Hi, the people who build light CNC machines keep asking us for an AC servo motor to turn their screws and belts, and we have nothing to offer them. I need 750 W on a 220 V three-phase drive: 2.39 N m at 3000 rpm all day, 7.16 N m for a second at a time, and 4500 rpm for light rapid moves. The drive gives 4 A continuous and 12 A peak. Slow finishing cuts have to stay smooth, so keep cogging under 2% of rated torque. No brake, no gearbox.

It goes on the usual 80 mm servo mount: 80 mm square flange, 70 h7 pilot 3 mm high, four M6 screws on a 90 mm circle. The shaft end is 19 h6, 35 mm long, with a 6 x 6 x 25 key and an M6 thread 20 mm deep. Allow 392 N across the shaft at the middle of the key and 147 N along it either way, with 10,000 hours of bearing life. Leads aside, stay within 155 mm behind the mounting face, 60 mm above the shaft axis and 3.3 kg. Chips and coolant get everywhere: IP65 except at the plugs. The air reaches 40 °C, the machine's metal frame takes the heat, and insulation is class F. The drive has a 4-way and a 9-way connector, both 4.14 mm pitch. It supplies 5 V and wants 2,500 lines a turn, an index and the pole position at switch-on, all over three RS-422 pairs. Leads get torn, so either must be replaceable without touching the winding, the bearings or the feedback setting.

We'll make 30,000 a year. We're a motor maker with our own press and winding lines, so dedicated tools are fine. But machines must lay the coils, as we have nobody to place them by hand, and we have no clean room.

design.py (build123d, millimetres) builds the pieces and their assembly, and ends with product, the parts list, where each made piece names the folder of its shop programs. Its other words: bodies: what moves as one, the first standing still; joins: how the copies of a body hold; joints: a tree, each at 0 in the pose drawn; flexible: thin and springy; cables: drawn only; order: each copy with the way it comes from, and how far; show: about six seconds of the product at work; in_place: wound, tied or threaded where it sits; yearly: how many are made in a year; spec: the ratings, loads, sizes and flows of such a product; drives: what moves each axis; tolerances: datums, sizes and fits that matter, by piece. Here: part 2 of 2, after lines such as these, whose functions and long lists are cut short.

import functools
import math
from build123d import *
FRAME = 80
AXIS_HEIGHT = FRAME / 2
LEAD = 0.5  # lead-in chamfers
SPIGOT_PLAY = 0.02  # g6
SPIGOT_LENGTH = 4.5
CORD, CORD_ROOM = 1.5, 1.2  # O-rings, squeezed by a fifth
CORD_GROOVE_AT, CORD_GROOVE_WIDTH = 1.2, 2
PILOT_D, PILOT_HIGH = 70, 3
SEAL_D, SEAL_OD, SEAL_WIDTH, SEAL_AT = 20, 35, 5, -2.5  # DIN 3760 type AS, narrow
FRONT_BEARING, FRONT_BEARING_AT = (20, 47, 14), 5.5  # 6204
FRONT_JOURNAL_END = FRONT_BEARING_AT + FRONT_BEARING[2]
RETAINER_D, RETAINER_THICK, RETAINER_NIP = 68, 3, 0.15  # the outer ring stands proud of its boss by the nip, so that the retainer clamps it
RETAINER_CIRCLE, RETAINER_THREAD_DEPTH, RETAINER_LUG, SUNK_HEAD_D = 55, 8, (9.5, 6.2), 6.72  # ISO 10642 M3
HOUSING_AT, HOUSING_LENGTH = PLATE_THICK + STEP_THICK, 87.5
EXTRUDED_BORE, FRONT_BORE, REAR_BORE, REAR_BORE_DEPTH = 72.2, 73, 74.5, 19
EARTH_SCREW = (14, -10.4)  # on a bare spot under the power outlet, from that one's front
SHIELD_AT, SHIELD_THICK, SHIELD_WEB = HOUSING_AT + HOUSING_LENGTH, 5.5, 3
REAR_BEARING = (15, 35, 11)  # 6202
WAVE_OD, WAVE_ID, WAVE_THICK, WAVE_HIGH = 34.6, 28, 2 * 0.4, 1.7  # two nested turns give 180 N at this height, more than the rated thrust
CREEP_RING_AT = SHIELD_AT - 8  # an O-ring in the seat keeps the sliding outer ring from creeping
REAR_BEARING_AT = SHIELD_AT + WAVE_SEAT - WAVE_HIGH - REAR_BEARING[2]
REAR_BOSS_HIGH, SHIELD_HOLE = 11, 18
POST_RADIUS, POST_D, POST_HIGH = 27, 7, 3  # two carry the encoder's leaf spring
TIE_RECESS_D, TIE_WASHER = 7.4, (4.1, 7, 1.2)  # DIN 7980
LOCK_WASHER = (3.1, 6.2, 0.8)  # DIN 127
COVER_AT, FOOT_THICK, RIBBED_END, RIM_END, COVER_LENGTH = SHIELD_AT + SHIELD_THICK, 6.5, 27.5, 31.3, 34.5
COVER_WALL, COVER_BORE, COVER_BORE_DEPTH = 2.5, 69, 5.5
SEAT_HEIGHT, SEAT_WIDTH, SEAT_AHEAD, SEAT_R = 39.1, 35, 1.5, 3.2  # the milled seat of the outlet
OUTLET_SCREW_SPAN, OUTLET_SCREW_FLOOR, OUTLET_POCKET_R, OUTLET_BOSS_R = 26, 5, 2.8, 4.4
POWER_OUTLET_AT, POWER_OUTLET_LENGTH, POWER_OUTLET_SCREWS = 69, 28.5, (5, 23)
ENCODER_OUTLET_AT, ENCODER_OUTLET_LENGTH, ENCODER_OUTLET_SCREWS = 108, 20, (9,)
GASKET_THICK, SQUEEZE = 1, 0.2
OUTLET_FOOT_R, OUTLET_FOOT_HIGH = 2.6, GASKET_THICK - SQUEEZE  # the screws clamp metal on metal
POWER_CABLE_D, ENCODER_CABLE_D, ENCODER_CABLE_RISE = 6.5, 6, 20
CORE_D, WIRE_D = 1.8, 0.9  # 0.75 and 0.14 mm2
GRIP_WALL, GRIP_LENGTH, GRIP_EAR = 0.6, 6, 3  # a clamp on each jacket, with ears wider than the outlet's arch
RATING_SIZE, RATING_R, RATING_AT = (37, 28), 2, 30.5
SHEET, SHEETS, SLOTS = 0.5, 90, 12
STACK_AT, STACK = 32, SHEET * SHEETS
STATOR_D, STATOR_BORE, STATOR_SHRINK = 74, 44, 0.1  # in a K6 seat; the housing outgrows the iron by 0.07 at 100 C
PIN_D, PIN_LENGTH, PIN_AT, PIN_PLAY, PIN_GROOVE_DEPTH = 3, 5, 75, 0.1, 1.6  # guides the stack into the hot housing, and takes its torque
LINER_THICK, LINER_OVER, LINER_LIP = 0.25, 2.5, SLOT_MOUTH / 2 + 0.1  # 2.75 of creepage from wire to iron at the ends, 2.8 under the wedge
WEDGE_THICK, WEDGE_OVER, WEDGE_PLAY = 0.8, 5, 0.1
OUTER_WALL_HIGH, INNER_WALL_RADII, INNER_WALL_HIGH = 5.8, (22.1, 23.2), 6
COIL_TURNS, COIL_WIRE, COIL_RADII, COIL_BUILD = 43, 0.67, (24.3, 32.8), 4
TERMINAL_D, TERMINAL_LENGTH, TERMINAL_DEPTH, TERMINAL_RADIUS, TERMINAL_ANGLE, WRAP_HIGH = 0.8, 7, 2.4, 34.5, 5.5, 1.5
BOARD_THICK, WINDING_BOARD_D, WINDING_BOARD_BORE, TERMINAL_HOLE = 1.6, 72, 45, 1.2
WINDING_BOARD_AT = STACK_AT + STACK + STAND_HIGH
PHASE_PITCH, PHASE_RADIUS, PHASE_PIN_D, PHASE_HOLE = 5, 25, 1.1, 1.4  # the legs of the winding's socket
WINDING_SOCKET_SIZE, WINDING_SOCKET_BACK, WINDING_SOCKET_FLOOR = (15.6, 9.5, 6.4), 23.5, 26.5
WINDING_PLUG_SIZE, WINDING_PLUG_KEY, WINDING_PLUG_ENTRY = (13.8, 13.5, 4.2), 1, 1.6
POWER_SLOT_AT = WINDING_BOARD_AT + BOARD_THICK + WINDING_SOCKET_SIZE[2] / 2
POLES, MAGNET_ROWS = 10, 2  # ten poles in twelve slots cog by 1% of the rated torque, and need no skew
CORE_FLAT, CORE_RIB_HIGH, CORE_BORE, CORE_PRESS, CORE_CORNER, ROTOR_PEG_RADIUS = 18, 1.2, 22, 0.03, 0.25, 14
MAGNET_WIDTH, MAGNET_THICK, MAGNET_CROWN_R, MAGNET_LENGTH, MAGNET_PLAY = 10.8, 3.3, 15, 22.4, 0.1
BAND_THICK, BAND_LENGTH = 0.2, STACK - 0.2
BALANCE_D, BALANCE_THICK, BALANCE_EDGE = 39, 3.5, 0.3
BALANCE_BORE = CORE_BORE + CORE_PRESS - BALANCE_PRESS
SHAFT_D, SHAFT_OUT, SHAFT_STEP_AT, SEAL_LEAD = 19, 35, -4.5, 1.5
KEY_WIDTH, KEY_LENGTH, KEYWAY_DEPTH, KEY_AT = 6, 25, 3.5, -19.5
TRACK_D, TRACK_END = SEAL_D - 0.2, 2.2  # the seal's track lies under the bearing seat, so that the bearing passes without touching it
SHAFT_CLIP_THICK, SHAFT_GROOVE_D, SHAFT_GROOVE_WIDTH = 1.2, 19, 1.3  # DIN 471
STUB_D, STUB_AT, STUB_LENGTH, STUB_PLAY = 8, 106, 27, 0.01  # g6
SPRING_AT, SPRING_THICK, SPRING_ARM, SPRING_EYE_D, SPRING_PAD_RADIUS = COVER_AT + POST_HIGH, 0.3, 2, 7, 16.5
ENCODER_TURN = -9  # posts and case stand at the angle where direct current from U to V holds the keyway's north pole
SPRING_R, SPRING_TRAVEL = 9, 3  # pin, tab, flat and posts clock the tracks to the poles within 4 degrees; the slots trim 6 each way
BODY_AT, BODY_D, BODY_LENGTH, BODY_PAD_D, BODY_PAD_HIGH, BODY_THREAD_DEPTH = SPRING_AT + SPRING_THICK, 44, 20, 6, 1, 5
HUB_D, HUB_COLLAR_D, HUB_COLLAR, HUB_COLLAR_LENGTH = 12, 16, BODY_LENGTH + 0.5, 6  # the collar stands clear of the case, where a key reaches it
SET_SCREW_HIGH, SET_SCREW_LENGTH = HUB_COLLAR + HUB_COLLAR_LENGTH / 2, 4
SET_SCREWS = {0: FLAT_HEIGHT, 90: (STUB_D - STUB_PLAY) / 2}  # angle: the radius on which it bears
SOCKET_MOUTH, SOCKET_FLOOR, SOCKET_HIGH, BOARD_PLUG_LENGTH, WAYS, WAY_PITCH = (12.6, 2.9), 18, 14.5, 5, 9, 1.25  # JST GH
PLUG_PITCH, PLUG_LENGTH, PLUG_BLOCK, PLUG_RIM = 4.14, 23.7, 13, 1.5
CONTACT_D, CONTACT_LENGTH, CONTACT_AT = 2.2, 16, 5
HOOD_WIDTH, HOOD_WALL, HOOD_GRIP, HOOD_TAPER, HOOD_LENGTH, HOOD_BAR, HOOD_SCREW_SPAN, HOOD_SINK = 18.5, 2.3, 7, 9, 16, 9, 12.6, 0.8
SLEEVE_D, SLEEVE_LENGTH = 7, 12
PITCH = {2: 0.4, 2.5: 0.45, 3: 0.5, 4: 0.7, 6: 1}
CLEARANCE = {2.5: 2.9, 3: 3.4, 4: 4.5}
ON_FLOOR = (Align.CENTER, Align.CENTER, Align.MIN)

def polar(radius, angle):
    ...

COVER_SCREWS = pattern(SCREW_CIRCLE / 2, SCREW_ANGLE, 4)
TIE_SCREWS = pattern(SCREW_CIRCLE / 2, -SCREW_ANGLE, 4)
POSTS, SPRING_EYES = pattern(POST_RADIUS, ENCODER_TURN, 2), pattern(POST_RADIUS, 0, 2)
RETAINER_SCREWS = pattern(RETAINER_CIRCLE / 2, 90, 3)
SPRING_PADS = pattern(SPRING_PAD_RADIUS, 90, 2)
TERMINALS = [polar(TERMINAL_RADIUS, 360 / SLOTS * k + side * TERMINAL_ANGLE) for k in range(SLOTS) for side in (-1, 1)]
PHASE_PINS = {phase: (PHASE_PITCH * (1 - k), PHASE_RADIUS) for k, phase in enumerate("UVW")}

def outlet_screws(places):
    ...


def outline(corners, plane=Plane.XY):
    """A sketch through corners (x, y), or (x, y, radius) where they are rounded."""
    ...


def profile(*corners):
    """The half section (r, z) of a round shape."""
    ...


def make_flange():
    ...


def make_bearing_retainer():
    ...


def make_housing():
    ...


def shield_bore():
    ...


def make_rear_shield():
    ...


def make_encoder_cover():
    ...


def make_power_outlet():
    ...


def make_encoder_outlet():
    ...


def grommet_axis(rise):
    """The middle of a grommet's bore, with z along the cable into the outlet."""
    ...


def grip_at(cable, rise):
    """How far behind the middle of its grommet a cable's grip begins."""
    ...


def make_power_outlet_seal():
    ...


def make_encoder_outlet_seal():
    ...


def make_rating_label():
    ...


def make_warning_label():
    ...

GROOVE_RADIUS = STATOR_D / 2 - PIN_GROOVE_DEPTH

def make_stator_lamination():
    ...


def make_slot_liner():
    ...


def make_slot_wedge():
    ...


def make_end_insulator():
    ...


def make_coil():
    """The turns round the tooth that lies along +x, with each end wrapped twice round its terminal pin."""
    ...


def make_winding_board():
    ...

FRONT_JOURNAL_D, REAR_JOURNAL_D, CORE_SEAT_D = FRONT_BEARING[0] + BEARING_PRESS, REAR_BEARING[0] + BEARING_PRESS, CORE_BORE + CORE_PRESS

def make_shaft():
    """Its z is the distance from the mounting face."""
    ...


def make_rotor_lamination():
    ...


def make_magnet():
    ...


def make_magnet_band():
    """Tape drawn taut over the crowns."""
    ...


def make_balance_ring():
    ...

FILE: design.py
# ---- Encoder


def make_leaf_spring():
    """A flat frame: stiff against turning, soft along the shaft, and with bowed arms that give to the stub's run-out."""
    with BuildPart() as spring:
        with BuildSketch() as flat:
            for grow, mode in ((SPRING_ARM / 2, Mode.ADD), (-SPRING_ARM / 2, Mode.SUBTRACT)):
                RectangleRounded(2 * (POST_RADIUS + grow), 2 * (SPRING_PAD_RADIUS + grow), SPRING_R + grow, mode=mode)
            with Locations(*SPRING_EYES):
                SlotCenterToCenter(2 * SPRING_TRAVEL, SPRING_EYE_D, rotation=90)
            with Locations(*SPRING_PADS):
                Circle(SPRING_EYE_D / 2)
            fillet(flat.vertices().filter_by(lambda v: SPRING_TRAVEL + 0.1 < min(abs(v.X), abs(v.Y)) < SPRING_PAD_RADIUS - SPRING_R - 0.1), 0.8)
            with Locations(*SPRING_EYES):
                SlotCenterToCenter(2 * SPRING_TRAVEL, CLEARANCE[3], rotation=90, mode=Mode.SUBTRACT)
        extrude(amount=SPRING_THICK)
        with Locations(*SPRING_PADS):
            Hole(CLEARANCE[2.5] / 2)
    return spring.part


def hub_skin(play):
    r = HUB_D / 2 + play
    return [(r, BODY_PAD_HIGH), (r, 4), (r + 1, 5), (r + 1, BODY_LENGTH - 5), (r, BODY_LENGTH - 4), (r, BODY_LENGTH)]


def make_encoder_body():
    """The unit's case, with two tapped pads for the leaf spring and a socket that opens toward +y."""
    with BuildPart() as body:
        revolve(profile(*hub_skin(0.03), (BODY_D / 2, BODY_LENGTH, 1.5), (BODY_D / 2, BODY_PAD_HIGH, 0.5)), Axis.Z)
        with Locations(*SPRING_PADS):
            Cylinder(BODY_PAD_D / 2, BODY_PAD_HIGH, align=ON_FLOOR)
            Cylinder(2.5 / 2, BODY_THREAD_DEPTH, align=ON_FLOOR, mode=Mode.SUBTRACT)  # M2.5
        with Locations((0, SOCKET_FLOOR, SOCKET_HIGH)):
            Box(SOCKET_MOUTH[0], BOARD_PLUG_LENGTH, SOCKET_MOUTH[1], align=(Align.CENTER, Align.MIN, Align.CENTER), mode=Mode.SUBTRACT)
    return body.part


def make_encoder_hub():
    """The unit's hollow shaft, 8 H7. Its index and the rise of its U track lie at the set screw on +x."""
    bore, end = STUB_D / 2, HUB_COLLAR + HUB_COLLAR_LENGTH
    with BuildPart() as hub:
        revolve(profile((bore, BODY_PAD_HIGH + LEAD), (bore + LEAD, BODY_PAD_HIGH), *hub_skin(0)[:-1], (HUB_D / 2, HUB_COLLAR), (HUB_COLLAR_D / 2, HUB_COLLAR), (HUB_COLLAR_D / 2, end), (bore, end)), Axis.Z)
        with Locations(*[Pos(0, 0, SET_SCREW_HIGH) * Rot(0, 0, angle) * Rot(0, 90, 0) for angle in SET_SCREWS]):
            Cylinder(3 / 2, HUB_COLLAR_D, align=ON_FLOOR, mode=Mode.SUBTRACT)  # M3
    return hub.part


# ---- Bought parts


def tube(bore, outside, length):
    with BuildPart() as ring:
        Cylinder(outside / 2, length, align=ON_FLOOR)
        Hole(bore / 2)
    return ring.part


def raceway(bore, outside, width, play):
    """(r, z) of the inner ring's shoulders and of the groove in which the balls hold it."""
    r, middle, half = (bore + 0.32 * (outside - bore)) / 2 + play, width / 2, width / 5
    return [(r, 0.3), (r, middle - half), (r - half / 2, middle - half / 2), (r - half / 2, middle + half / 2), (r, middle + half), (r, width - 0.3)]


def bearing_inner(bore, outside, width):
    race = raceway(bore, outside, width, 0)
    with BuildPart() as ring:
        revolve(profile((bore / 2, 0, 0.3), (race[0][0], 0), *race[1:-1], (race[0][0], width), (bore / 2, width, 0.3)), Axis.Z)
    return ring.part


def bearing_outer(bore, outside, width):
    """With the balls and seals in one, which lie a little under its faces"""
    seal, r = (bore + 0.7 * (outside - bore)) / 2, outside / 2
    with BuildPart() as ring:
        revolve(profile((seal, 0.3), (seal, 0), (r, 0, 0.3), (r, width, 0.3), (seal, width), (seal, width - 0.3), *raceway(bore, outside, width, 0.02)[::-1]), Axis.Z)
    return ring.part


def make_shaft_seal():
    r, room = TRACK_D / 2, (SEAL_OD - TRACK_D) / 2
    case = [(0.93, 0), (1, 0.1), (1, 0.9), (0.93, 1), (0.76, 1), (0.72, 0.95), (0.72, 0.28)]
    lips = [(0.3, 0.28), (0.25, 0.42), (0.3, 0.56), (0.4, 0.62), (0.4, 0.72), (0.36, 0.88), (0.3, 0.95), (0.23, 0.95), (0, 0.72), (0.205, 0.28), (0.21, 0.18), (0, 0.1), (0, 0.04), (0.22, 0)]
    with BuildPart() as seal:
        revolve(profile(*[(r + a * room, b * SEAL_WIDTH) for a, b in case], *[(r + a * SEAL_WIDTH, b * SEAL_WIDTH) for a, b in lips]), Axis.Z)
    return seal.part


def make_shaft_circlip():
    inner, lug, back, hole, gap = SHAFT_GROOVE_D / 2, 4, 2.6, 2, 3.6
    across = (gap + lug) / 2
    with BuildPart() as ring:
        with BuildSketch() as flat:
            with Locations((0, 0.2 * back)):
                Circle(inner + 0.8 * back)
            with Locations((-across, -0.6 * inner), (across, -0.6 * inner)):
                Rectangle(lug, inner + lug, align=(Align.CENTER, Align.MAX))
            Circle(inner + lug, mode=Mode.INTERSECT)
            Circle(inner, mode=Mode.SUBTRACT)
            Rectangle(gap, inner + 2 * lug, align=(Align.CENTER, Align.MAX), mode=Mode.SUBTRACT)
            fillet(flat.vertices(), 0.15 * back)
            down = math.sqrt((inner + lug - hole) ** 2 - across**2)
            with Locations((-across, -down), (across, -down)):
                Circle(hole / 2, mode=Mode.SUBTRACT)
        extrude(amount=SHAFT_CLIP_THICK)
    return ring.part


def make_wave_washer():
    """Drawn a little into the ring that it presses."""
    wave = (WAVE_HIGH + SQUEEZE - WAVE_THICK) / 2
    rims = [Edge.make_spline([(*polar(d / 2, a), wave + wave * math.cos(math.radians(3 * a))) for a in range(0, 360, 10)], periodic=True) for d in (WAVE_ID, WAVE_OD)]
    with BuildPart() as washer:
        extrude(Face.make_surface_from_curves(*rims), amount=WAVE_THICK, dir=(0, 0, 1))
    return washer.part


def make_key():
    with BuildPart() as key:
        with BuildSketch():
            SlotOverall(KEY_LENGTH, KEY_WIDTH)
        extrude(amount=KEY_WIDTH)
        chamfer(key.edges().filter_by(Plane.XY), 0.3)
    return key.part


def make_spring_pin():
    with BuildPart() as pin:
        add(tube(0.6 * PIN_D, PIN_D, PIN_LENGTH))
        chamfer(pin.edges().filter_by(GeomType.CIRCLE).group_by(SortBy.RADIUS)[-1], 0.3)
        Box(PIN_D, 0.3, PIN_LENGTH, align=(Align.MIN, Align.CENTER, Align.MIN), mode=Mode.SUBTRACT)
    return pin.part


def cable_grip(cable):
    """A two-ear clamp as it is pinched on a jacket."""
    with BuildPart() as grip:
        with BuildSketch():
            Circle(cable / 2 + GRIP_WALL)
            SlotOverall(cable + 2 * GRIP_EAR, 4 * GRIP_WALL)
            Circle(cable / 2, mode=Mode.SUBTRACT)
        extrude(amount=GRIP_LENGTH)
    return grip.part


def o_ring(bore):
    """For a spigot in that bore, as it lies in its groove: stretched by 1% at most."""
    with BuildPart() as ring:
        Torus(bore / 2 - CORD_ROOM + CORD / 2, CORD / 2)
    return ring.part


def make_bearing_o_ring():
    """As it lies on the floor of its groove in the rear seat."""
    with BuildPart() as ring:
        Torus(REAR_BEARING[1] / 2 + CORD_ROOM - CORD / 2, CORD / 2)
    return ring.part


def lock_washer(bore, outside, thick):
    with BuildPart() as washer:
        add(tube(bore, outside, thick))
        with Locations(Location((outside / 2, 0, thick / 2), (30, 0, 0))):
            Box(outside / 2 + 1, 0.25, 4 * thick, mode=Mode.SUBTRACT)
    return washer.part


def shank(d, length):
    tip = 0.7 * PITCH[d]
    return [(d / 2, 0), (d / 2, tip - length), (d / 2 - tip, -length), (0, -length)]


def socket_screw(corners, key, depth):
    """corners: its half section, from the middle of the face that has the socket."""
    with BuildPart() as screw:
        revolve(profile(*corners), Axis.Z)
        with BuildSketch(Plane.XY.offset(corners[0][1])):
            RegularPolygon(key / 2, 6, major_radius=False)
        extrude(amount=-depth, mode=Mode.SUBTRACT)
    return screw.part


def make_tie_screw():
    return socket_screw([(0, 4), (3.1, 4), (3.5, 3.6), (3.5, 0), *shank(4, 100)], 3, 2.2)


def make_retainer_screw():
    return socket_screw([(0, 0), (SUNK_HEAD_D / 2, 0), (3 / 2, (3 - SUNK_HEAD_D) / 2), *shank(3, 10)[1:]], 2, 1.1)


def make_set_screw():
    return socket_screw([(0, 0), *shank(3, SET_SCREW_LENGTH)], 1.5, 1.5)


def pan_screw(d, length):
    head, high = {2: (4, 1.6), 2.5: (5, 2.1), 3: (5.6, 2.4)}[d]
    with BuildPart() as screw:
        revolve(profile((0, high), (head / 2, high, 0.55 * high), (head / 2, 0), *shank(d, length)), Axis.Z)
        for plane in (Plane.XZ, Plane.YZ):
            recess = outline([(-0.5 * d, high), (-0.15 * d, 0.3 * high), (0.15 * d, 0.3 * high), (0.5 * d, high)], plane)
            extrude(recess, amount=0.11 * d, both=True, mode=Mode.SUBTRACT)
    return screw.part


LUG_THICK, LUG_BARREL, LUG_LENGTH = 0.75, 3.3, 9


def make_earth_lug():
    with BuildPart() as lug:
        with BuildSketch():
            Circle(5.7 / 2)
            with Locations((2.4, 0)):
                Rectangle(4.8, 2.8)
            Circle(3.2 / 2, mode=Mode.SUBTRACT)
        extrude(amount=LUG_THICK)
        with BuildSketch(Plane.YZ.offset(LUG_LENGTH)):
            with Locations((0, LUG_BARREL / 2)):
                Circle(LUG_BARREL / 2)
                Circle(CORE_D / 2, mode=Mode.SUBTRACT)
        extrude(amount=-4.8)
    return lug.part


def make_terminal_pin():
    """Pointed at both ends, which lead it into the insulator and the board; drawn without its barbs"""
    with BuildPart() as pin:
        Cylinder(TERMINAL_D / 2, TERMINAL_LENGTH, align=ON_FLOOR)
        chamfer(pin.edges().filter_by(GeomType.CIRCLE), 0.3)
    return pin.part


def winding_plug_block():
    """From the floor of its socket along +y; two cut corners key it."""
    (width, length, thick), key = WINDING_PLUG_SIZE, WINDING_PLUG_KEY
    half = [(width / 2, -thick / 2), (width / 2, thick / 2 - key), (width / 2 - key, thick / 2)]
    with BuildPart() as block:
        extrude(profile(*half, *[(-x, z) for x, z in half[::-1]]), amount=length, dir=(0, 1, 0))
    return block.part


WINDING_PLUG_SEAT = Pos(0, WINDING_SOCKET_FLOOR, WINDING_SOCKET_SIZE[2] / 2)


def make_winding_socket():
    """It lies on the board at z = 0, and opens toward +y."""
    with BuildPart() as socket:
        with Locations((0, WINDING_SOCKET_BACK)):
            Box(*WINDING_SOCKET_SIZE, align=(Align.CENTER, Align.MIN, Align.MIN))
        with Locations(WINDING_PLUG_SEAT):
            add(winding_plug_block(), mode=Mode.SUBTRACT)
        with Locations(*PHASE_PINS.values()):
            Cylinder(PHASE_PIN_D / 2, BOARD_THICK + 0.5, align=(Align.CENTER, Align.CENTER, Align.MAX))
    return socket.part


def make_winding_plug():
    with BuildPart() as plug:
        add(winding_plug_block())
        with BuildSketch(Plane.XZ.offset(-WINDING_PLUG_SIZE[1])):
            with GridLocations(PHASE_PITCH, 0, len(PHASE_PINS), 1):
                Circle(CORE_D / 2 + 0.3)
        extrude(amount=WINDING_PLUG_ENTRY, mode=Mode.SUBTRACT)
    return plug.part


WAY_PLACES = [WAY_PITCH * (k - WAYS // 2) for k in range(WAYS)]


def make_board_plug():
    """From the floor of its socket along +y."""
    with BuildPart() as plug:
        Box(SOCKET_MOUTH[0], BOARD_PLUG_LENGTH, SOCKET_MOUTH[1], align=(Align.CENTER, Align.MIN, Align.CENTER))
        with BuildSketch(Plane.XZ.offset(-BOARD_PLUG_LENGTH)):
            with Locations(*[(x, 0) for x in WAY_PLACES]):
                Circle(WIRE_D / 2 + 0.05)
        extrude(amount=3, mode=Mode.SUBTRACT)
    return plug.part


def ways(rows):
    return [(PLUG_PITCH * (i - (rows - 1) / 2), PLUG_PITCH * (k - (rows - 1) / 2)) for i in range(rows) for k in range(rows)]


def plug(rows):
    """A square block with a tower for each way and a latch on +x; the wires enter at z = 0."""
    size = rows * PLUG_PITCH + PLUG_RIM
    with BuildPart() as housing:
        with BuildSketch():
            RectangleRounded(size, size, 0.6)
        extrude(amount=PLUG_BLOCK)
        with BuildSketch(Plane.XY.offset(PLUG_BLOCK)):
            with Locations(*ways(rows)):
                RectangleRounded(3.6, 3.6, 0.7)
        extrude(amount=PLUG_LENGTH - PLUG_BLOCK)
        latch = [(-0.2, 10.5), (1.5, 10.5), (1.5, 8), (2.6, 8), (2.6, 20), (1.6, 22), (0.6, 20), (0.6, 19.2), (1.5, 19.2), (1.5, 12.5), (-0.2, 12.5)]
        extrude(profile(*[(size / 2 + x, z) for x, z in latch]), amount=1.8, both=True)
        with Locations(*ways(rows)):
            Hole(CONTACT_D / 2)
    return housing.part


HOOD_SCREWS = [Location((side * HOOD_SCREW_SPAN / 2, -HOOD_BAR / 2, -(HOOD_LENGTH + HOOD_TAPER) / 2), (90, 0, 0)) for side in (-1, 1)]


def plug_hood(rows, jacket):
    """It grips a plug's block, and clamps the jacket between two screws."""
    size = rows * PLUG_PITCH + PLUG_RIM
    outside = size + 2 * HOOD_WALL
    with BuildPart() as hood:
        for z, width, high in ((-HOOD_LENGTH, HOOD_WIDTH, HOOD_BAR), (-HOOD_TAPER, HOOD_WIDTH, HOOD_BAR), (1, outside, outside), (HOOD_GRIP, outside, outside)):
            with BuildSketch(Plane.XY.offset(z)):
                RectangleRounded(width, high, 1.2)
        loft(ruled=True)
        with BuildSketch():
            RectangleRounded(size, size, 0.6)
        extrude(amount=HOOD_GRIP, mode=Mode.SUBTRACT)
        for z, width, high in ((-HOOD_TAPER, 8, jacket + 0.2), (0, size - 1.5, size - 1.5)):
            with BuildSketch(Plane.XY.offset(z)):
                Rectangle(width, high)
        loft(mode=Mode.SUBTRACT)
        Hole(jacket / 2)
        with Locations(*HOOD_SCREWS):
            CounterBoreHole(1, 2.2, HOOD_SINK)
    return hood.part


# ---- Places


def on_axis(x, turn=0):
    """Sets a round piece on the axis, x behind the mounting face."""
    return Pos(x, 0, AXIS_HEIGHT) * Plane.YZ.location * Rot(0, 0, turn)


def round_axis(x, places, turn=0):
    return [on_axis(x, turn) * Pos(*place) for place in places]


FLIP = Rot(0, 180, 0)
POWER_OUTLET = Pos(POWER_OUTLET_AT, 0, FRAME + OUTLET_FOOT_HIGH)
ENCODER_OUTLET = Pos(ENCODER_OUTLET_AT, 0, AXIS_HEIGHT + SEAT_HEIGHT + OUTLET_FOOT_HIGH)
POWER_GROMMET = POWER_OUTLET * grommet_axis(0).location
ENCODER_GROMMET = ENCODER_OUTLET * grommet_axis(ENCODER_CABLE_RISE).location
EARTH_LUG = Pos(POWER_OUTLET_AT, 0, FRAME) * Pos(*EARTH_SCREW) * Rot(0, 0, 90)
WINDING_SOCKET = on_axis(WINDING_BOARD_AT + BOARD_THICK)
WINDING_PLUG = WINDING_SOCKET * WINDING_PLUG_SEAT
ENCODER_CASE = on_axis(BODY_AT, ENCODER_TURN)
BOARD_PLUG = ENCODER_CASE * Pos(0, SOCKET_FLOOR, SOCKET_HIGH)
ENCODER_PLUG = Location((157.5, 56.5, 14.8), (44, 51, 5))
POWER_PLUG = Pos(142, 93, 8.1) * Rot(0, 0, 87) * Rot(0, 98, 0) * Rot(0, 0, -90)
ROWS = [STACK_AT + STACK / MAGNET_ROWS * (k + 0.5) - MAGNET_LENGTH / 2 for k in range(MAGNET_ROWS)]
CORD_MIDDLE = CORD_GROOVE_AT + CORD_GROOVE_WIDTH / 2


def spot(place, x=0, y=0, z=0):
    return (place * Pos(x, y, z)).position


def cable(d, finish, corners):
    """A cable along straight runs, with each corner rounded as widely as its neighbours allow."""
    points = [Vector(c) for c in corners]
    runs = [b - a for a, b in zip(points, points[1:])]
    half = [0, *[math.tan(math.radians(a.get_angle(b)) / 2) for a, b in zip(runs, runs[1:])], 0]
    room = [run.length / max(a + b, 0.001) for run, a, b in zip(runs, half, half[1:])]
    through = [(points[0], runs[0])]
    for k in range(1, len(runs)):
        for run, way in ((runs[k - 1], -1), (runs[k], 1)):
            at = points[k] + run.normalized() * (way * half[k] * min(room[k - 1], room[k]))
            if (at - through[-1][0]).length > 0.2 and (at - points[-1]).length > 0.2:
                through.append((at, run))
    through.append((points[-1], runs[-1]))
    return {"d": d, "finish": finish, "through": [["frame", [round(v, 2) for v in at], [round(v, 3) for v in run.normalized()]] for at, run in through]}


JACKET_END = 9.6  # behind the middle of a grommet
POWER_LEAD = [spot(POWER_GROMMET, z=JACKET_END), spot(POWER_GROMMET, z=-14), (39, 4.5, 91.8), (20, 21, 88.8), (15, 44, 72), (30, 66, 26), (75, 70, 4), (117, 55.5, 14),
              *[spot(POWER_PLUG, z=-back) for back in (HOOD_LENGTH + 13.5, HOOD_LENGTH, HOOD_TAPER)]]
ENCODER_LEAD = [spot(ENCODER_GROMMET, z=JACKET_END), spot(ENCODER_GROMMET, z=-5.5), (88, 0, 98), (58, 4.5, 95.8), (29, 23, 90.5), (25, 48, 70), (55, 47, 28), (90, 54, 3.5), (119, 66, 3.6),
                *[spot(ENCODER_PLUG, z=-HOOD_TAPER - back) for back in (SLEEVE_LENGTH + 5.5, SLEEVE_LENGTH - 2.5, 0)]]


def core_start(across, up):
    """Where one of the four cores leaves the jacket."""
    return POWER_LEAD[0] + Vector(0, across, up) * (CORE_D / 2 + 0.05)


def phase_core(phase, start):
    """From the end of the jacket, down into its way of the winding's plug."""
    end = spot(WINDING_PLUG, PHASE_PINS[phase][0], WINDING_PLUG_SIZE[1] - WINDING_PLUG_ENTRY)
    return [start, (end.X, 1.2 * end.Y, start.Z + 0.8), end]


def earth_core(start):
    """It loops round the others to its lug, so that it would be the last to take a pull."""
    end = spot(EARTH_LUG, LUG_LENGTH - 3, 0, LUG_BARREL / 2)
    return [start, (POWER_SLOT_AT + 4, -3.8, start.Z + 0.6), (POWER_SLOT_AT + 4, 8.1, end.Z + 1), (end.X, 8.1, end.Z), end]


def encoder_wire(k):
    start = spot(ENCODER_GROMMET, z=JACKET_END) + Vector(0, WAY_PLACES[k] / 2.5, 1.1 * (k % 3 - 1))
    ahead, end = (spot(BOARD_PLUG, WAY_PLACES[k], BOARD_PLUG_LENGTH + out) for out in (3, 0))
    return [start, (end.X, start.Y, start.Z - 1.2), (end.X, WAY_PLACES[k], end.Z + 9), ahead, end]


def plug_core(place, way, jacket_end, gather):
    """A core from the end of the jacket to its contact; gather: how much closer the cores lie in the jacket."""
    x, y = way
    return [spot(place, gather * x, gather * y, -jacket_end), spot(place, gather * x, gather * y, 1.8 - jacket_end), spot(place, x, y, -1.7), spot(place, x, y, CONTACT_AT)]


def core(d, colour, inner, lead, outer):
    """One unbroken core from its contact in the plug, inside the lead's jacket, to its end in the motor."""
    inner, jacket, outer = (cable(d, "", corners)["through"] for corners in (inner, lead, outer))
    frames = [Plane(at, x_dir=Vector(way).cross(Vector(UP)), z_dir=way) for _, at, way in jacket]
    first, last = frames[0].to_local_coords(Vector(inner[0][1])), frames[-1].to_local_coords(Vector(outer[0][1]))
    places = [frame.from_local_coords(first + (last - first) * (k / (len(frames) - 1))) for k, frame in enumerate(frames)]
    along = [[body, [round(v, 2) for v in at], way] for at, (body, _, way) in zip(places, jacket)]
    inward = [[body, at, [-v for v in way]] for body, at, way in (along[1:-1] + outer)[::-1]]
    return {"d": d, "finish": f"{colour} plastic", "through": inward + inner}


POWER_WAYS = ways(2)[2:] + ways(2)[:2]  # seen from the wires with the latch on top: 1 U and 2 V above, 3 W and 4 earth below
POWER_CORES = {"red": phase_core("U", core_start(1, 1)), "white": phase_core("V", core_start(1, -1)), "black": phase_core("W", core_start(-1, 1)), "green": earth_core(core_start(-1, -1))}


if __name__ == "__main__":
    stator_lamination, rotor_lamination = make_stator_lamination(), make_rotor_lamination()
    liner, wedge, insulator, terminal, coil = make_slot_liner(), make_slot_wedge(), make_end_insulator(), make_terminal_pin(), make_coil()
    magnet, balance_ring = make_magnet(), make_balance_ring()
    tie_screw, tie_washer, washer = make_tie_screw(), lock_washer(*TIE_WASHER), lock_washer(*LOCK_WASHER)
    m3_long, m3_short, m25_long = pan_screw(3, 12), pan_screw(3, 6), pan_screw(2.5, 10)
    pad_screw, hood_screw, retainer_screw, set_screw = pan_screw(2.5, 4), pan_screw(2, 8), make_retainer_screw(), make_set_screw()
    contact = tube(1.4, CONTACT_D, CONTACT_LENGTH)
    assembly = Compound(children=[
        on_axis(HOUSING_AT) * make_housing(),  # Housing-1
        on_axis(0) * make_flange(),  # Flange-1
        on_axis(SHIELD_AT) * make_rear_shield(),  # Rear shield-1
        on_axis(COVER_AT) * make_encoder_cover(),  # Encoder cover-1
        *[on_axis(STACK_AT + SHEET * k) * stator_lamination for k in range(SHEETS)],  # Stator lamination
        *[on_axis(STACK_AT - LINER_OVER, 360 / SLOTS * (k + 0.5)) * liner for k in range(SLOTS)],  # Slot liner
        *[on_axis(STACK_AT - WEDGE_OVER, 360 / SLOTS * (k + 0.5)) * wedge for k in range(SLOTS)],  # Slot wedge
        on_axis(STACK_AT) * FLIP * insulator,  # End insulator-1
        on_axis(STACK_AT + STACK) * insulator,  # End insulator-2
        *[place * terminal for place in round_axis(STACK_AT + STACK + OUTER_WALL_HIGH - TERMINAL_DEPTH, TERMINALS)],  # Terminal pin
        *[on_axis(STACK_AT, 360 / SLOTS * k) * coil for k in range(SLOTS)],  # Stator coil
        on_axis(WINDING_BOARD_AT) * make_winding_board(),  # Winding board-1
        WINDING_SOCKET * make_winding_socket(),  # Winding socket-1
        WINDING_PLUG * make_winding_plug(),  # Winding plug-1
        Pos(PIN_AT, 0, AXIS_HEIGHT + GROOVE_RADIUS + PIN_PLAY) * make_spring_pin(),  # Stator pin-1
        on_axis(0) * make_shaft(),  # Shaft-1
        *[on_axis(STACK_AT + SHEET * k) * rotor_lamination for k in range(SHEETS)],  # Rotor lamination
        *[on_axis(x, 360 / POLES * k) * magnet for x in ROWS for k in range(POLES)],  # Rotor magnet
        on_axis(STACK_AT + (STACK - BAND_LENGTH) / 2) * make_magnet_band(),  # Magnet band-1
        *[on_axis(x) * FLIP * balance_ring for x in (STACK_AT, STACK_AT + STACK + BALANCE_THICK)],  # Balance ring
        on_axis(KEY_AT) * Pos(SHAFT_D / 2 - KEYWAY_DEPTH, 0) * Rot(0, 90, 0) * make_key(),  # Key-1
        on_axis(FRONT_BEARING_AT) * bearing_inner(*FRONT_BEARING),  # Front bearing inner ring-1
        on_axis(FRONT_BEARING_AT) * bearing_outer(*FRONT_BEARING),  # Front bearing outer ring-1
        on_axis(REAR_BEARING_AT) * bearing_inner(*REAR_BEARING),  # Rear bearing inner ring-1
        on_axis(REAR_BEARING_AT) * bearing_outer(*REAR_BEARING),  # Rear bearing outer ring-1
        on_axis(FRONT_JOURNAL_END) * make_bearing_retainer(),  # Bearing retainer-1
        *[place * retainer_screw for place in round_axis(FRONT_JOURNAL_END + RETAINER_THICK, RETAINER_SCREWS)],  # Retainer screw, thread lock
        on_axis(FRONT_BEARING_AT - SHAFT_CLIP_THICK) * make_shaft_circlip(),  # Shaft circlip-1
        on_axis(REAR_BEARING_AT + REAR_BEARING[2] - SQUEEZE) * make_wave_washer(),  # Wave washer-1
        on_axis(CREEP_RING_AT) * make_bearing_o_ring(),  # Bearing O-ring-1
        on_axis(SEAL_AT) * make_shaft_seal(),  # Shaft seal-1
        on_axis(HOUSING_AT + CORD_MIDDLE) * o_ring(FRONT_BORE),  # Flange O-ring-1
        on_axis(SHIELD_AT - CORD_MIDDLE) * o_ring(REAR_BORE),  # Shield O-ring-1
        on_axis(COVER_AT + CORD_MIDDLE) * o_ring(COVER_BORE),  # Cover O-ring-1
        *[place * tie_washer for place in round_axis(COVER_AT - TIE_WASHER[2], TIE_SCREWS)],  # Tie lock washer
        *[place * tie_screw for place in round_axis(COVER_AT, TIE_SCREWS)],  # Tie screw
        *[place * washer for place in round_axis(COVER_AT + FOOT_THICK, COVER_SCREWS) + [EARTH_LUG * Pos(0, 0, LUG_THICK)]],  # Lock washer
        *[place * m3_long for place in round_axis(COVER_AT + FOOT_THICK + LOCK_WASHER[2], COVER_SCREWS)],  # Cover screw
        EARTH_LUG * make_earth_lug(),  # Earth lug-1
        EARTH_LUG * Pos(0, 0, LUG_THICK + LOCK_WASHER[2]) * m3_short,  # Earth screw-1
        on_axis(SPRING_AT, ENCODER_TURN) * make_leaf_spring(),  # Encoder leaf spring-1
        ENCODER_CASE * make_encoder_body(),  # Encoder body-1
        on_axis(BODY_AT) * make_encoder_hub(),  # Encoder hub-1
        *[on_axis(BODY_AT + SET_SCREW_HIGH, angle) * Pos(tip + SET_SCREW_LENGTH, 0) * Rot(0, 90, 0) * set_screw for angle, tip in SET_SCREWS.items()],  # Hub screw, thread lock
        BOARD_PLUG * make_board_plug(),  # Board plug-1
        *[place * m3_short for place in round_axis(BODY_AT, POSTS)],  # Post screw, thread lock
        *[place * FLIP * pad_screw for place in round_axis(SPRING_AT, SPRING_PADS, ENCODER_TURN)],  # Pad screw, thread lock
        POWER_OUTLET * make_power_outlet(),  # Power outlet-1
        POWER_OUTLET * make_power_outlet_seal(),  # Power outlet seal-1
        POWER_GROMMET * Pos(0, 0, grip_at(POWER_CABLE_D, 0)) * cable_grip(POWER_CABLE_D),  # Power cable grip-1
        ENCODER_GROMMET * Pos(0, 0, grip_at(ENCODER_CABLE_D, ENCODER_CABLE_RISE)) * cable_grip(ENCODER_CABLE_D),  # Encoder cable grip-1
        ENCODER_OUTLET * make_encoder_outlet(),  # Encoder outlet-1
        ENCODER_OUTLET * make_encoder_outlet_seal(),  # Encoder outlet seal-1
        *[box * Pos(x, y, OUTLET_SCREW_FLOOR) * m25_long for box, screws in ((POWER_OUTLET, POWER_OUTLET_SCREWS), (ENCODER_OUTLET, ENCODER_OUTLET_SCREWS)) for x, y in outlet_screws(screws)],  # Outlet screw, thread lock
        Pos(RATING_AT, 0, FRAME) * make_rating_label(),  # Rating label-1
        on_axis(COVER_AT + COVER_LENGTH) * make_warning_label(),  # Warning label-1
        ENCODER_PLUG * plug(3),  # Encoder plug-1
        ENCODER_PLUG * plug_hood(3, SLEEVE_D),  # Plug hood-1
        ENCODER_PLUG * Pos(0, 0, -HOOD_TAPER - SLEEVE_LENGTH) * tube(ENCODER_CABLE_D, SLEEVE_D, SLEEVE_LENGTH),  # Plug sleeve-1
        POWER_PLUG * plug(2),  # Power plug-1
        POWER_PLUG * plug_hood(2, POWER_CABLE_D),  # Power plug hood-1
        *[place * seat * Pos(0, 0, -HOOD_SINK) * hood_screw for place in (ENCODER_PLUG, POWER_PLUG) for seat in HOOD_SCREWS],  # Hood screw
        *[place * Pos(x, y, CONTACT_AT) * contact for place, rows in ((ENCODER_PLUG, 3), (POWER_PLUG, 2)) for x, y in ways(rows)],  # Plug contact
    ])


def copies(name, count, first=1):
    return [f"{name}-{k}" for k in range(first, first + count)]


def put(names, way=(1, 0, 0), travel=30, **more):
    return {"put": [names] if isinstance(names, str) else names, "from": list(way), "travel": travel, **more}


def thread(d, start, end):
    return {"male": False, "d": d, "pitch": PITCH[d], "from": list(start), "to": list(end)}


def fit(d, z, size, ra=0.8, **more):
    """The tolerance of the diameter d at z."""
    return {"at": [-d / 2, 0, z], "size": size, "ra": ra, **more}


FRONT, UP = (-1, 0, 0), (0, 0, 1)
PAINT = "#343335 paint"
WIRE_COLOURS = ("red", "black", "blue", "white", "green", "grey", "yellow", "orange", "brown")
STATOR_SHEETS, ROTOR_SHEETS = copies("Stator lamination", SHEETS), copies("Rotor lamination", SHEETS)
COILS, LINERS, WEDGES = copies("Stator coil", SLOTS), copies("Slot liner", SLOTS), copies("Slot wedge", SLOTS)
TERMINAL_PINS, MAGNETS = copies("Terminal pin", len(TERMINALS)), copies("Rotor magnet", MAGNET_ROWS * POLES)
ENCODER = f"hollow-shaft optical servo encoder {BODY_D} mm, bore {STUB_D}, own bearings, 2500 lines, index and {POLES}-pole commutation, wire-saving RS-422, 5 V 0.15 A, 6000 rpm, 105 C"
HOOD_THREADS = [thread(2, spot(seat, z=-HOOD_BAR / 2), spot(seat, z=-HOOD_BAR)) for seat in HOOD_SCREWS]
along_plug = lambda place, x, y, z: [round(v, 3) for v in spot(place, x, y, z) - spot(place)]

product = {
    "name": "AC servo motor 750 W, 80 mm flange",
    "yearly": 30000,
    "pieces": {
        "Housing": {"folder": "housing", "material": "aluminium 6063-T6", "finish": PAINT},
        "Flange": {"folder": "flange", "material": "aluminium A380", "finish": PAINT},
        "Bearing retainer": {"folder": "bearing_retainer", "material": "structural steel S355", "finish": "zinc steel"},
        "Rear shield": {"folder": "rear_shield", "material": "aluminium A380", "finish": PAINT},
        "Encoder cover": {"folder": "encoder_cover", "material": "aluminium A380", "finish": PAINT},
        "Power outlet": {"folder": "power_outlet", "material": "aluminium A380", "finish": PAINT},
        "Encoder outlet": {"folder": "encoder_outlet", "material": "aluminium A380", "finish": PAINT},
        "Power outlet seal": {"folder": "power_outlet_seal", "material": "rubber NBR", "finish": "black rubber"},
        "Encoder outlet seal": {"folder": "encoder_outlet_seal", "material": "rubber NBR", "finish": "black rubber"},
        "Stator lamination": {"folder": "stator_lamination", "material": "electrical steel M400-50A", "finish": "steel"},
        "Slot liner": {"folder": "slot_liner", "material": "PET", "finish": "white plastic"},
        "Slot wedge": {"folder": "slot_wedge", "material": "PPS-GF40", "finish": "#8a6d46 plastic"},
        "End insulator": {"folder": "end_insulator", "material": "PPS-GF40", "finish": "#e6dcc3 plastic"},
        "Winding board": {"folder": "winding_board", "material": "FR4", "finish": "green plastic"},
        "Shaft": {"folder": "shaft", "material": "steel C45", "finish": "bright steel"},

        "Rotor lamination": {"folder": "rotor_lamination", "material": "electrical steel M400-50A", "finish": "steel"},
        "Balance ring": {"folder": "balance_ring", "material": "brass C360", "finish": "brass"},
        "Encoder leaf spring": {"folder": "encoder_leaf_spring", "material": "stainless spring steel 301", "finish": "stainless steel", "flexible": True},
        "Rating label": {"folder": "rating_label", "material": "PET", "finish": "#d4d4d8 plastic"},
        "Warning label": {"folder": "warning_label", "material": "PET", "finish": "#f0d010 plastic"},
        "Stator coil": {"bought": f"enamelled copper winding wire {COIL_WIRE} mm, grade 2, class F, {COIL_TURNS} turns", "material": "copper", "finish": "copper", "grams": 17},
        "Terminal pin": {"bought": "bobbin terminal pin 0.8 x 7, pointed and barbed, tinned bronze", "material": "phosphor bronze", "finish": "tin", "grams": 0.03},
        "Rotor magnet": {"bought": f"crowned motor magnet NdFeB N42SH {MAGNET_LENGTH} x {MAGNET_WIDTH} x {MAGNET_THICK}", "material": "neodymium", "finish": "nickel", "grams": 5.4},
        "Magnet band": {"bought": f"glass-fibre epoxy banding tape {BAND_THICK} mm", "material": "glass fibre", "finish": "#b5b06a plastic", "grams": 2.2},
        "Key": {"bought": "parallel key DIN6885 A 6 x 6 x 25, steel C45", "material": "steel C45", "finish": "bright steel", "grams": 6.7},
        "Front bearing inner ring": {"bought": "BEARING 6204"},
        "Front bearing outer ring": {"bought": "BEARING 6204"},
        "Rear bearing inner ring": {"bought": "BEARING 6202"},
        "Rear bearing outer ring": {"bought": "BEARING 6202"},
        "Encoder body": {"bought": ENCODER, "material": "aluminium", "finish": "black plastic", "grams": 55,
                         "threads": [thread(2.5, (x, y, 0), (x, y, BODY_THREAD_DEPTH)) for x, y in SPRING_PADS]},
        "Encoder hub": {"bought": ENCODER, "material": "stainless steel", "finish": "stainless steel", "grams": 20,
                        "threads": [thread(3, (*polar(HUB_COLLAR_D / 2, angle), SET_SCREW_HIGH), (*polar(STUB_D / 2, angle), SET_SCREW_HIGH)) for angle in SET_SCREWS]},
        "Stator pin": {"bought": "slotted spring pin ISO 8752 3 x 5, heavy duty", "material": "spring steel", "finish": "blackened spring steel", "grams": 0.2},
        "Shaft circlip": {"bought": "shaft circlip DIN 471 20 x 1.2, groove 19 x 1.3", "material": "spring steel", "finish": "blackened spring steel", "grams": 1.3},
        "Wave washer": {"bought": "nested wave spring washer for bearing 6202, 34.6 x 28, two turns of 0.4, free height 3.2, 180 N at 1.7", "material": "spring steel", "finish": "bright steel", "grams": 2, "flexible": True},
        "Shaft seal": {"bought": "rotary shaft seal 20 x 35 x 5, type AS, nbr", "material": "rubber", "finish": "black rubber", "grams": 7},
        "Flange O-ring": {"bought": "ORING 70x1.5"},
        "Shield O-ring": {"bought": "ORING 72x1.5"},
        "Cover O-ring": {"bought": "ORING 66x1.5"},
        "Bearing O-ring": {"bought": "ORING 34.5x1.5"},
        "Retainer screw, thread lock": {"bought": "ISO10642 M3x10"},
        "Tie screw": {"bought": "ISO4762 M4x100", "finish": "blackened steel"},
        "Tie lock washer": {"bought": "spring lock washer M4, DIN 7980, square section, 4.1 x 7 x 1.2", "material": "spring steel", "finish": "blackened spring steel", "grams": 0.2},
        "Lock washer": {"bought": "spring lock washer M3, DIN 127 B, 3.1 x 6.2 x 0.8", "material": "spring steel", "finish": "blackened spring steel", "grams": 0.1},
        "Cover screw": {"bought": "ISO7045 M3x12", "finish": "blackened steel"},
        "Earth screw": {"bought": "ISO7045 M3x6"},
        "Post screw, thread lock": {"bought": "ISO7045 M3x6"},
        "Hub screw, thread lock": {"bought": "ISO4026 M3x4"},
        "Pad screw, thread lock": {"bought": "ISO7045 M2.5x4"},
        "Outlet screw, thread lock": {"bought": "ISO7045 M2.5x10", "finish": "blackened steel"},  # the compound seals their through holes
        "Hood screw": {"bought": "ISO7045 M2x8"},
        "Earth lug": {"bought": "bare crimp ring terminal M3, 0.5-1.5 mm2", "material": "copper, tinned", "finish": "tin", "grams": 0.4},
        "Power cable grip": {"bought": "two-ear clamp 5-7 mm, band 6 x 0.6, strain relief", "material": "zinc steel", "finish": "zinc steel", "grams": 1},
        "Encoder cable grip": {"bought": "two-ear clamp 5-7 mm, band 6 x 0.6, strain relief", "material": "zinc steel", "finish": "zinc steel", "grams": 0.9},
        "Winding socket": {"bought": "keyed wire-to-board socket, 3 ways, 5 mm pitch, side entry, 320 V 12 A, 130 C", "material": "PA6-GF30 V0", "finish": "#efe8d6 plastic", "grams": 1.1},
        "Winding plug": {"bought": "keyed wire-to-board plug with crimp contacts, 3 ways, 5 mm pitch, 320 V 12 A, 130 C", "material": "PA6-GF30 V0", "finish": "white plastic", "grams": 1.2},
        "Board plug": {"bought": "JST GH keyed plug, 9 ways, GHR-09V-S with contacts", "material": "PBT", "finish": "white plastic", "grams": 0.2},
        "Encoder plug": {"bought": "keyed plug housing, 9 ways, 4.14 mm pitch", "material": "PA6", "finish": "#f1ede2 plastic", "grams": 3},
        "Power plug": {"bought": "keyed plug housing, 4 ways, 4.14 mm pitch, 600 V 9 A", "material": "PA6", "finish": "#f1ede2 plastic", "grams": 1.5},
        "Plug contact": {"bought": "crimp contact for 4.14 mm plug housings, tinned brass", "material": "brass", "finish": "tin", "grams": 0.2},
        "Plug hood": {"bought": "strain relief hood with cable clamp for 9-way plug", "material": "PA6", "finish": "#2e2e30 plastic", "grams": 3.5, "threads": HOOD_THREADS},
        "Power plug hood": {"bought": "strain relief hood with cable clamp for 4-way plug", "material": "PA6", "finish": "#2e2e30 plastic", "grams": 3, "threads": HOOD_THREADS},
        "Plug sleeve": {"bought": "glue-lined heat-shrink sleeve 12 mm", "material": "rubber", "finish": "#2e2e30 rubber", "grams": 0.2},
    },
    "bodies": {
        "frame": ["Housing-1"],
        "rotor": ["Shaft-1", "Key-1", "Shaft circlip-1", *ROTOR_SHEETS, *MAGNETS, "Magnet band-1", *copies("Balance ring", 2), "Front bearing inner ring-1", "Rear bearing inner ring-1",
                  "Encoder hub-1", *copies("Hub screw, thread lock", 2)],
    },
    "joins": [
        *[[sheet, following, "press"] for sheets in (STATOR_SHEETS, ROTOR_SHEETS) for sheet, following in zip(sheets, sheets[1:])],  # pegs in pits
        *[[sheet, "Housing-1", "press"] for sheet in STATOR_SHEETS],  # shrunk in
        ["Stator pin-1", "Housing-1", "press"],  # drawn closed to its hole
        *[[sheet, "Shaft-1", "press"] for sheet in ROTOR_SHEETS],
        *[[liner, STATOR_SHEETS[SHEETS // 2], "glue"] for liner in LINERS],
        ["End insulator-1", STATOR_SHEETS[0], "glue"], ["End insulator-2", STATOR_SHEETS[-1], "glue"], ["Winding board-1", "End insulator-2", "glue"],
        *[[coil, liner, "glue"] for coil, liner in zip(COILS, LINERS)],
        *[[wedge, liner, "glue"] for wedge, liner in zip(WEDGES, LINERS)],
        *[[pin, "End insulator-2", "press"] for pin in TERMINAL_PINS],
        *[[pin, other, "solder"] for k, pin in enumerate(TERMINAL_PINS) for other in (COILS[k // 2], "Winding board-1")],
        ["Winding socket-1", "Winding board-1", "solder"],
        *[[magnet, ROTOR_SHEETS[SHEETS // 4 + SHEETS // 2 * (k // POLES)], "glue"] for k, magnet in enumerate(MAGNETS)],
        *[[magnet, "Magnet band-1", "glue"] for magnet in MAGNETS],
        *[[name, "Shaft-1", "press"] for name in ("Balance ring-1", "Balance ring-2", "Front bearing inner ring-1", "Rear bearing inner ring-1", "Key-1")],
        ["Shaft seal-1", "Flange-1", "press"],  # its rubber case and lip are drawn at their fitted sizes
        ["Shaft circlip-1", "Shaft-1", "snap"],
        ["Board plug-1", "Encoder body-1", "press"], ["Winding plug-1", "Winding socket-1", "press"],  # held by their latches
        ["Rating label-1", "Housing-1", "glue"], ["Warning label-1", "Encoder cover-1", "glue"],
        ["Plug hood-1", "Encoder plug-1", "clamp"], ["Plug hood-1", "Plug sleeve-1", "clamp"], ["Power plug hood-1", "Power plug-1", "clamp"],
        *[[name, "Encoder plug-1" if k < WAYS else "Power plug-1", "press"] for k, name in enumerate(copies("Plug contact", WAYS + 4))],  # held by their barbs
    ],
    "joints": [{"name": "shaft", "type": "hinge", "on": "frame", "moves": "rotor", "at": [0, 0, AXIS_HEIGHT], "axis": [-1, 0, 0]}],
    "drives": [{"joint": "shaft", "by": [STATOR_SHEETS[SHEETS // 4], "Rotor magnet-1"], "rated": 2.39, "peak": 7.16, "speed": 18000, "brake": False}],
    # Power: 220 V three-phase from the drive, 4 A rated and 12 A peak for 1 s, by the four-way plug and four cores of 0.75 mm2.
    #   U, V and W plug into the winding board, which links four coils a phase in star; the earth core ends on its own screw in the housing, under the outlet.
    # Signal: 5 V, 0.15 A from the drive, by the nine-way plug to the encoder's socket: 5 V, 0 V, three RS-422 pairs and the shield.
    # Joint faces and screw seats are left bare of paint, so that the earth reaches every frame piece.
    # There is no brake or fan. The drive fuses and limits the current, and the machine's stop circuit cuts the drive.
    "cables": [  # two jackets, then the cores that lie inside them
        cable(POWER_CABLE_D, "#38383a rubber", POWER_LEAD),
        cable(ENCODER_CABLE_D, "#38383a rubber", ENCODER_LEAD),
        *[core(CORE_D, colour, inner, POWER_LEAD, plug_core(POWER_PLUG, way, HOOD_TAPER, 0.45)) for (colour, inner), way in zip(POWER_CORES.items(), POWER_WAYS)],
        *[core(WIRE_D, WIRE_COLOURS[k], encoder_wire(k), ENCODER_LEAD, plug_core(ENCODER_PLUG, way, HOOD_TAPER, 0.27)) for k, way in enumerate(ways(3)[::-1])],
    ],
    "order": [
        # Both cores leave their dies as interlocked packs.
        {"group": "stator core", "steps": [{"put": STATOR_SHEETS[:1]}, *[put(sheet, travel=2) for sheet in STATOR_SHEETS[1:]]]},
        {"group": "rotor core", "steps": [{"put": ROTOR_SHEETS[:1]}, *[put(sheet, travel=2) for sheet in ROTOR_SHEETS[1:]]]},
        {"group": "board", "steps": [
            {"put": ["Winding board-1"]},
            put("Winding socket-1"),
        ]},
        {"group": "stator", "steps": [
            {"put": ["@stator core"]},
            put("End insulator-1", FRONT),
            put("End insulator-2"),
            put(LINERS, travel=60),
            put(TERMINAL_PINS, travel=10),
            {"put": COILS, "in_place": "wound"},  # by needle; seen from the bore with the pins on top, each clockwise from its right pin to its left
            put(WEDGES, travel=65),
            put("@board"),  # then soldered, flash-tested at 1500 V, dipped in class F varnish and baked
        ]},
        {"group": "rotor", "steps": [
            {"put": ["Shaft-1"]},
            *[put(name, travel=110) for name in ("Balance ring-1", "@rotor core", "Balance ring-2")],
            *[put(magnet, (0, *polar(1, 360 / POLES * k)), 10) for k, magnet in enumerate(MAGNETS)],
            {"put": ["Magnet band-1"], "in_place": "wound"},  # then magnetised, with a north pole on the keyway, and balanced
            put(["Rear bearing inner ring-1", "Rear bearing outer ring-1"], travel=50),
        ]},
        {"group": "drive end", "steps": [
            {"put": ["Flange-1"]},
            put(["Front bearing inner ring-1", "Front bearing outer ring-1"]),
            put("Bearing retainer-1"),
            put(copies("Retainer screw, thread lock", len(RETAINER_SCREWS))),
            put("Flange O-ring-1"),  # all O-rings and the seal's lips go in with silicone grease
            put("@rotor", travel=80),  # a sleeve through the seal's bore backs the inner ring
            put("Shaft circlip-1", FRONT, 50),  # circlip and seal pass over a fitting sleeve
            put("Shaft seal-1", FRONT, 50),
            put("Key-1", (0, 1, 0), 10),
        ]},
        {"group": "shield", "steps": [
            {"put": ["Rear shield-1"]},
            put("Shield O-ring-1", FRONT),
            put("Cover O-ring-1"),
            put("Wave washer-1", FRONT),
            put("Bearing O-ring-1", FRONT),  # it also keeps the wave washer in
        ]},
        {"group": "encoder", "steps": [
            {"put": ["Encoder body-1", "Encoder hub-1"]},
            put("Encoder leaf spring-1", FRONT),
            put(copies("Pad screw, thread lock", 2), FRONT),
        ]},
        {"group": "encoder lead", "steps": [
            {"put": ["Encoder plug-1"]},
            put(copies("Plug contact", WAYS), along_plug(ENCODER_PLUG, 0, 0, -1)),
            put("Plug hood-1", along_plug(ENCODER_PLUG, 0, 0, -1)),
            put("Plug sleeve-1", along_plug(ENCODER_PLUG, 0, 0, -1)),
            put(copies("Hood screw", 2), along_plug(ENCODER_PLUG, 0, -1, 0), 12),
        ]},
        {"group": "power lead", "steps": [
            {"put": ["Power plug-1"]},
            put(copies("Plug contact", 4, WAYS + 1), along_plug(POWER_PLUG, 0, 0, -1)),
            put("Power plug hood-1", along_plug(POWER_PLUG, 0, 0, -1)),
            put(copies("Hood screw", 2, 3), along_plug(POWER_PLUG, 0, -1, 0), 12),
        ]},
        {"put": ["Housing-1"]},
        put("Stator pin-1", UP),
        put("@stator", travel=80),  # into the heated housing, with its groove on the pin
        put("@drive end", FRONT, 130),
        put("@shield", travel=50),
        put(copies("Tie lock washer", 4)),
        put(copies("Tie screw", 4), travel=115),
        put("Power outlet seal-1", UP),
        put("Power cable grip-1", UP),
        put("@power lead", UP),
        put("Earth lug-1", UP),
        put("Lock washer-5", UP),
        put("Earth screw-1", UP),
        put("Winding plug-1", UP),
        put("Power outlet-1", UP),
        put(copies("Outlet screw, thread lock", 4), UP),
        put("@encoder"),
        *[put(name, (0, *polar(1, angle)), 10) for name, angle in zip(copies("Hub screw, thread lock", 2), SET_SCREWS)],  # the index screw first, on the flat
        put(copies("Post screw, thread lock", 2), travel=40),  # phasing: direct current from U to V holds the rotor, the case is turned to the rise of its U track, and these are tightened
        put("Board plug-1", along_plug(BOARD_PLUG, 0, 1, 0)),  # its lead is threaded through seal and cover first, and drawn back as the cover closes
        put("Encoder cover-1", travel=40),
        put(copies("Lock washer", 4), travel=40),
        put(copies("Cover screw", 4), travel=45),
        put("Encoder outlet seal-1", UP),
        put("Encoder cable grip-1", UP),
        put("Encoder outlet-1", UP),
        put(copies("Outlet screw, thread lock", 2, 5), UP),
        put("@encoder lead", UP),
        put("Rating label-1", UP),
        put("Warning label-1"),
    ],
    "tolerances": {
        "Housing": {"features": [fit(STATOR_D, STACK_AT + STACK / 2 - HOUSING_AT, [-0.015, 0.004]),  # K6
                                 fit(FRONT_BORE, SPIGOT_LENGTH, "H6", position=0.02), fit(REAR_BORE, HOUSING_LENGTH - SPIGOT_LENGTH, "H6", position=0.02)]},
        "Flange": {"features": [fit(PILOT_D - 0.02, -PILOT_HIGH / 2, [-0.01, 0.02], ra=1.6), fit(SEAL_OD, SEAL_AT + SEAL_WIDTH / 2, "H8", ra=1.6),
                                fit(FRONT_BORE - SPIGOT_PLAY, HOUSING_AT + CORD_GROOVE_AT / 2, "js6", position=0.02),
                                fit(FRONT_BEARING[1], FRONT_BEARING_AT + FRONT_BEARING[2] / 2, "JS6", position=0.02)]},
        "Rear shield": {"features": [fit(2 * shield_bore()[1][0], -REAR_BOSS_HIGH / 4, [-0.011, 0.005], position=0.02),
                                     fit(REAR_BORE - SPIGOT_PLAY, -CORD_GROOVE_AT / 2, "js6", position=0.02), fit(COVER_BORE - SPIGOT_PLAY, SHIELD_THICK + CORD_GROOVE_AT / 2, "h7")]},
        "Encoder cover": {"features": [fit(COVER_BORE, COVER_BORE_DEPTH / 2, "H8")]},
        "Shaft": {"features": [fit(SHAFT_D, KEY_AT, "h6", position=0.02), fit(TRACK_D, SEAL_AT + SEAL_WIDTH / 2, "h8", ra=0.4),
                               fit(FRONT_JOURNAL_D, FRONT_BEARING_AT + FRONT_BEARING[2] / 2, "h5", ra=0.4), fit(CORE_SEAT_D, STACK_AT + STACK / 2, "js5", position=0.01),
                               fit(REAR_JOURNAL_D, REAR_BEARING_AT + REAR_BEARING[2] / 2, "h5", ra=0.4), fit(STUB_D - STUB_PLAY, STUB_AT + STUB_LENGTH / 2, "js6", position=0.01)]},
        "Balance ring": {"features": [fit(BALANCE_BORE, BALANCE_THICK / 3, "JS7")]},
        "Rotor lamination": {"features": [fit(CORE_BORE, SHEET / 2, "JS7", ra=3.2)]},  # both from carbide dies
        "Stator lamination": {"features": [fit(STATOR_D + STATOR_SHRINK, SHEET / 2, "js7", ra=3.2)]},
    },
    "show": [{"move": {"shaft": 90}, "seconds": 0.7}, {"move": {"shaft": 180}, "seconds": 0.7}, {"move": {"shaft": -180}, "seconds": 1.3},
             {"move": {"shaft": 1620}, "seconds": 2.6, "steady": True}, {"move": {"shaft": 1800}, "seconds": 0.7}],
    "spec": {
        "grams": 2900,
        "volts": 220, "watts": 750, "rpm": 3000,  # at the shaft, with the flange bolted to a machine that takes its heat
        "ip": 65,  # all but the plugs
        "size": [SHAFT_OUT + COVER_AT + COVER_LENGTH, None, None],
        "mates": [["Flange-1", "PCD 90"], ["Shaft-1", "M6"]],
        "loads": [{"on": "Shaft-1", "newtons": 392, "way": [0, 0, -1], "at": [KEY_AT, 0, AXIS_HEIGHT]}, {"on": "Shaft-1", "newtons": 147, "way": [1, 0, 0], "at": [-SHAFT_OUT, 0, AXIS_HEIGHT]},
                  {"joint": "shaft", "newton_metres": 7.16}],
    },
}
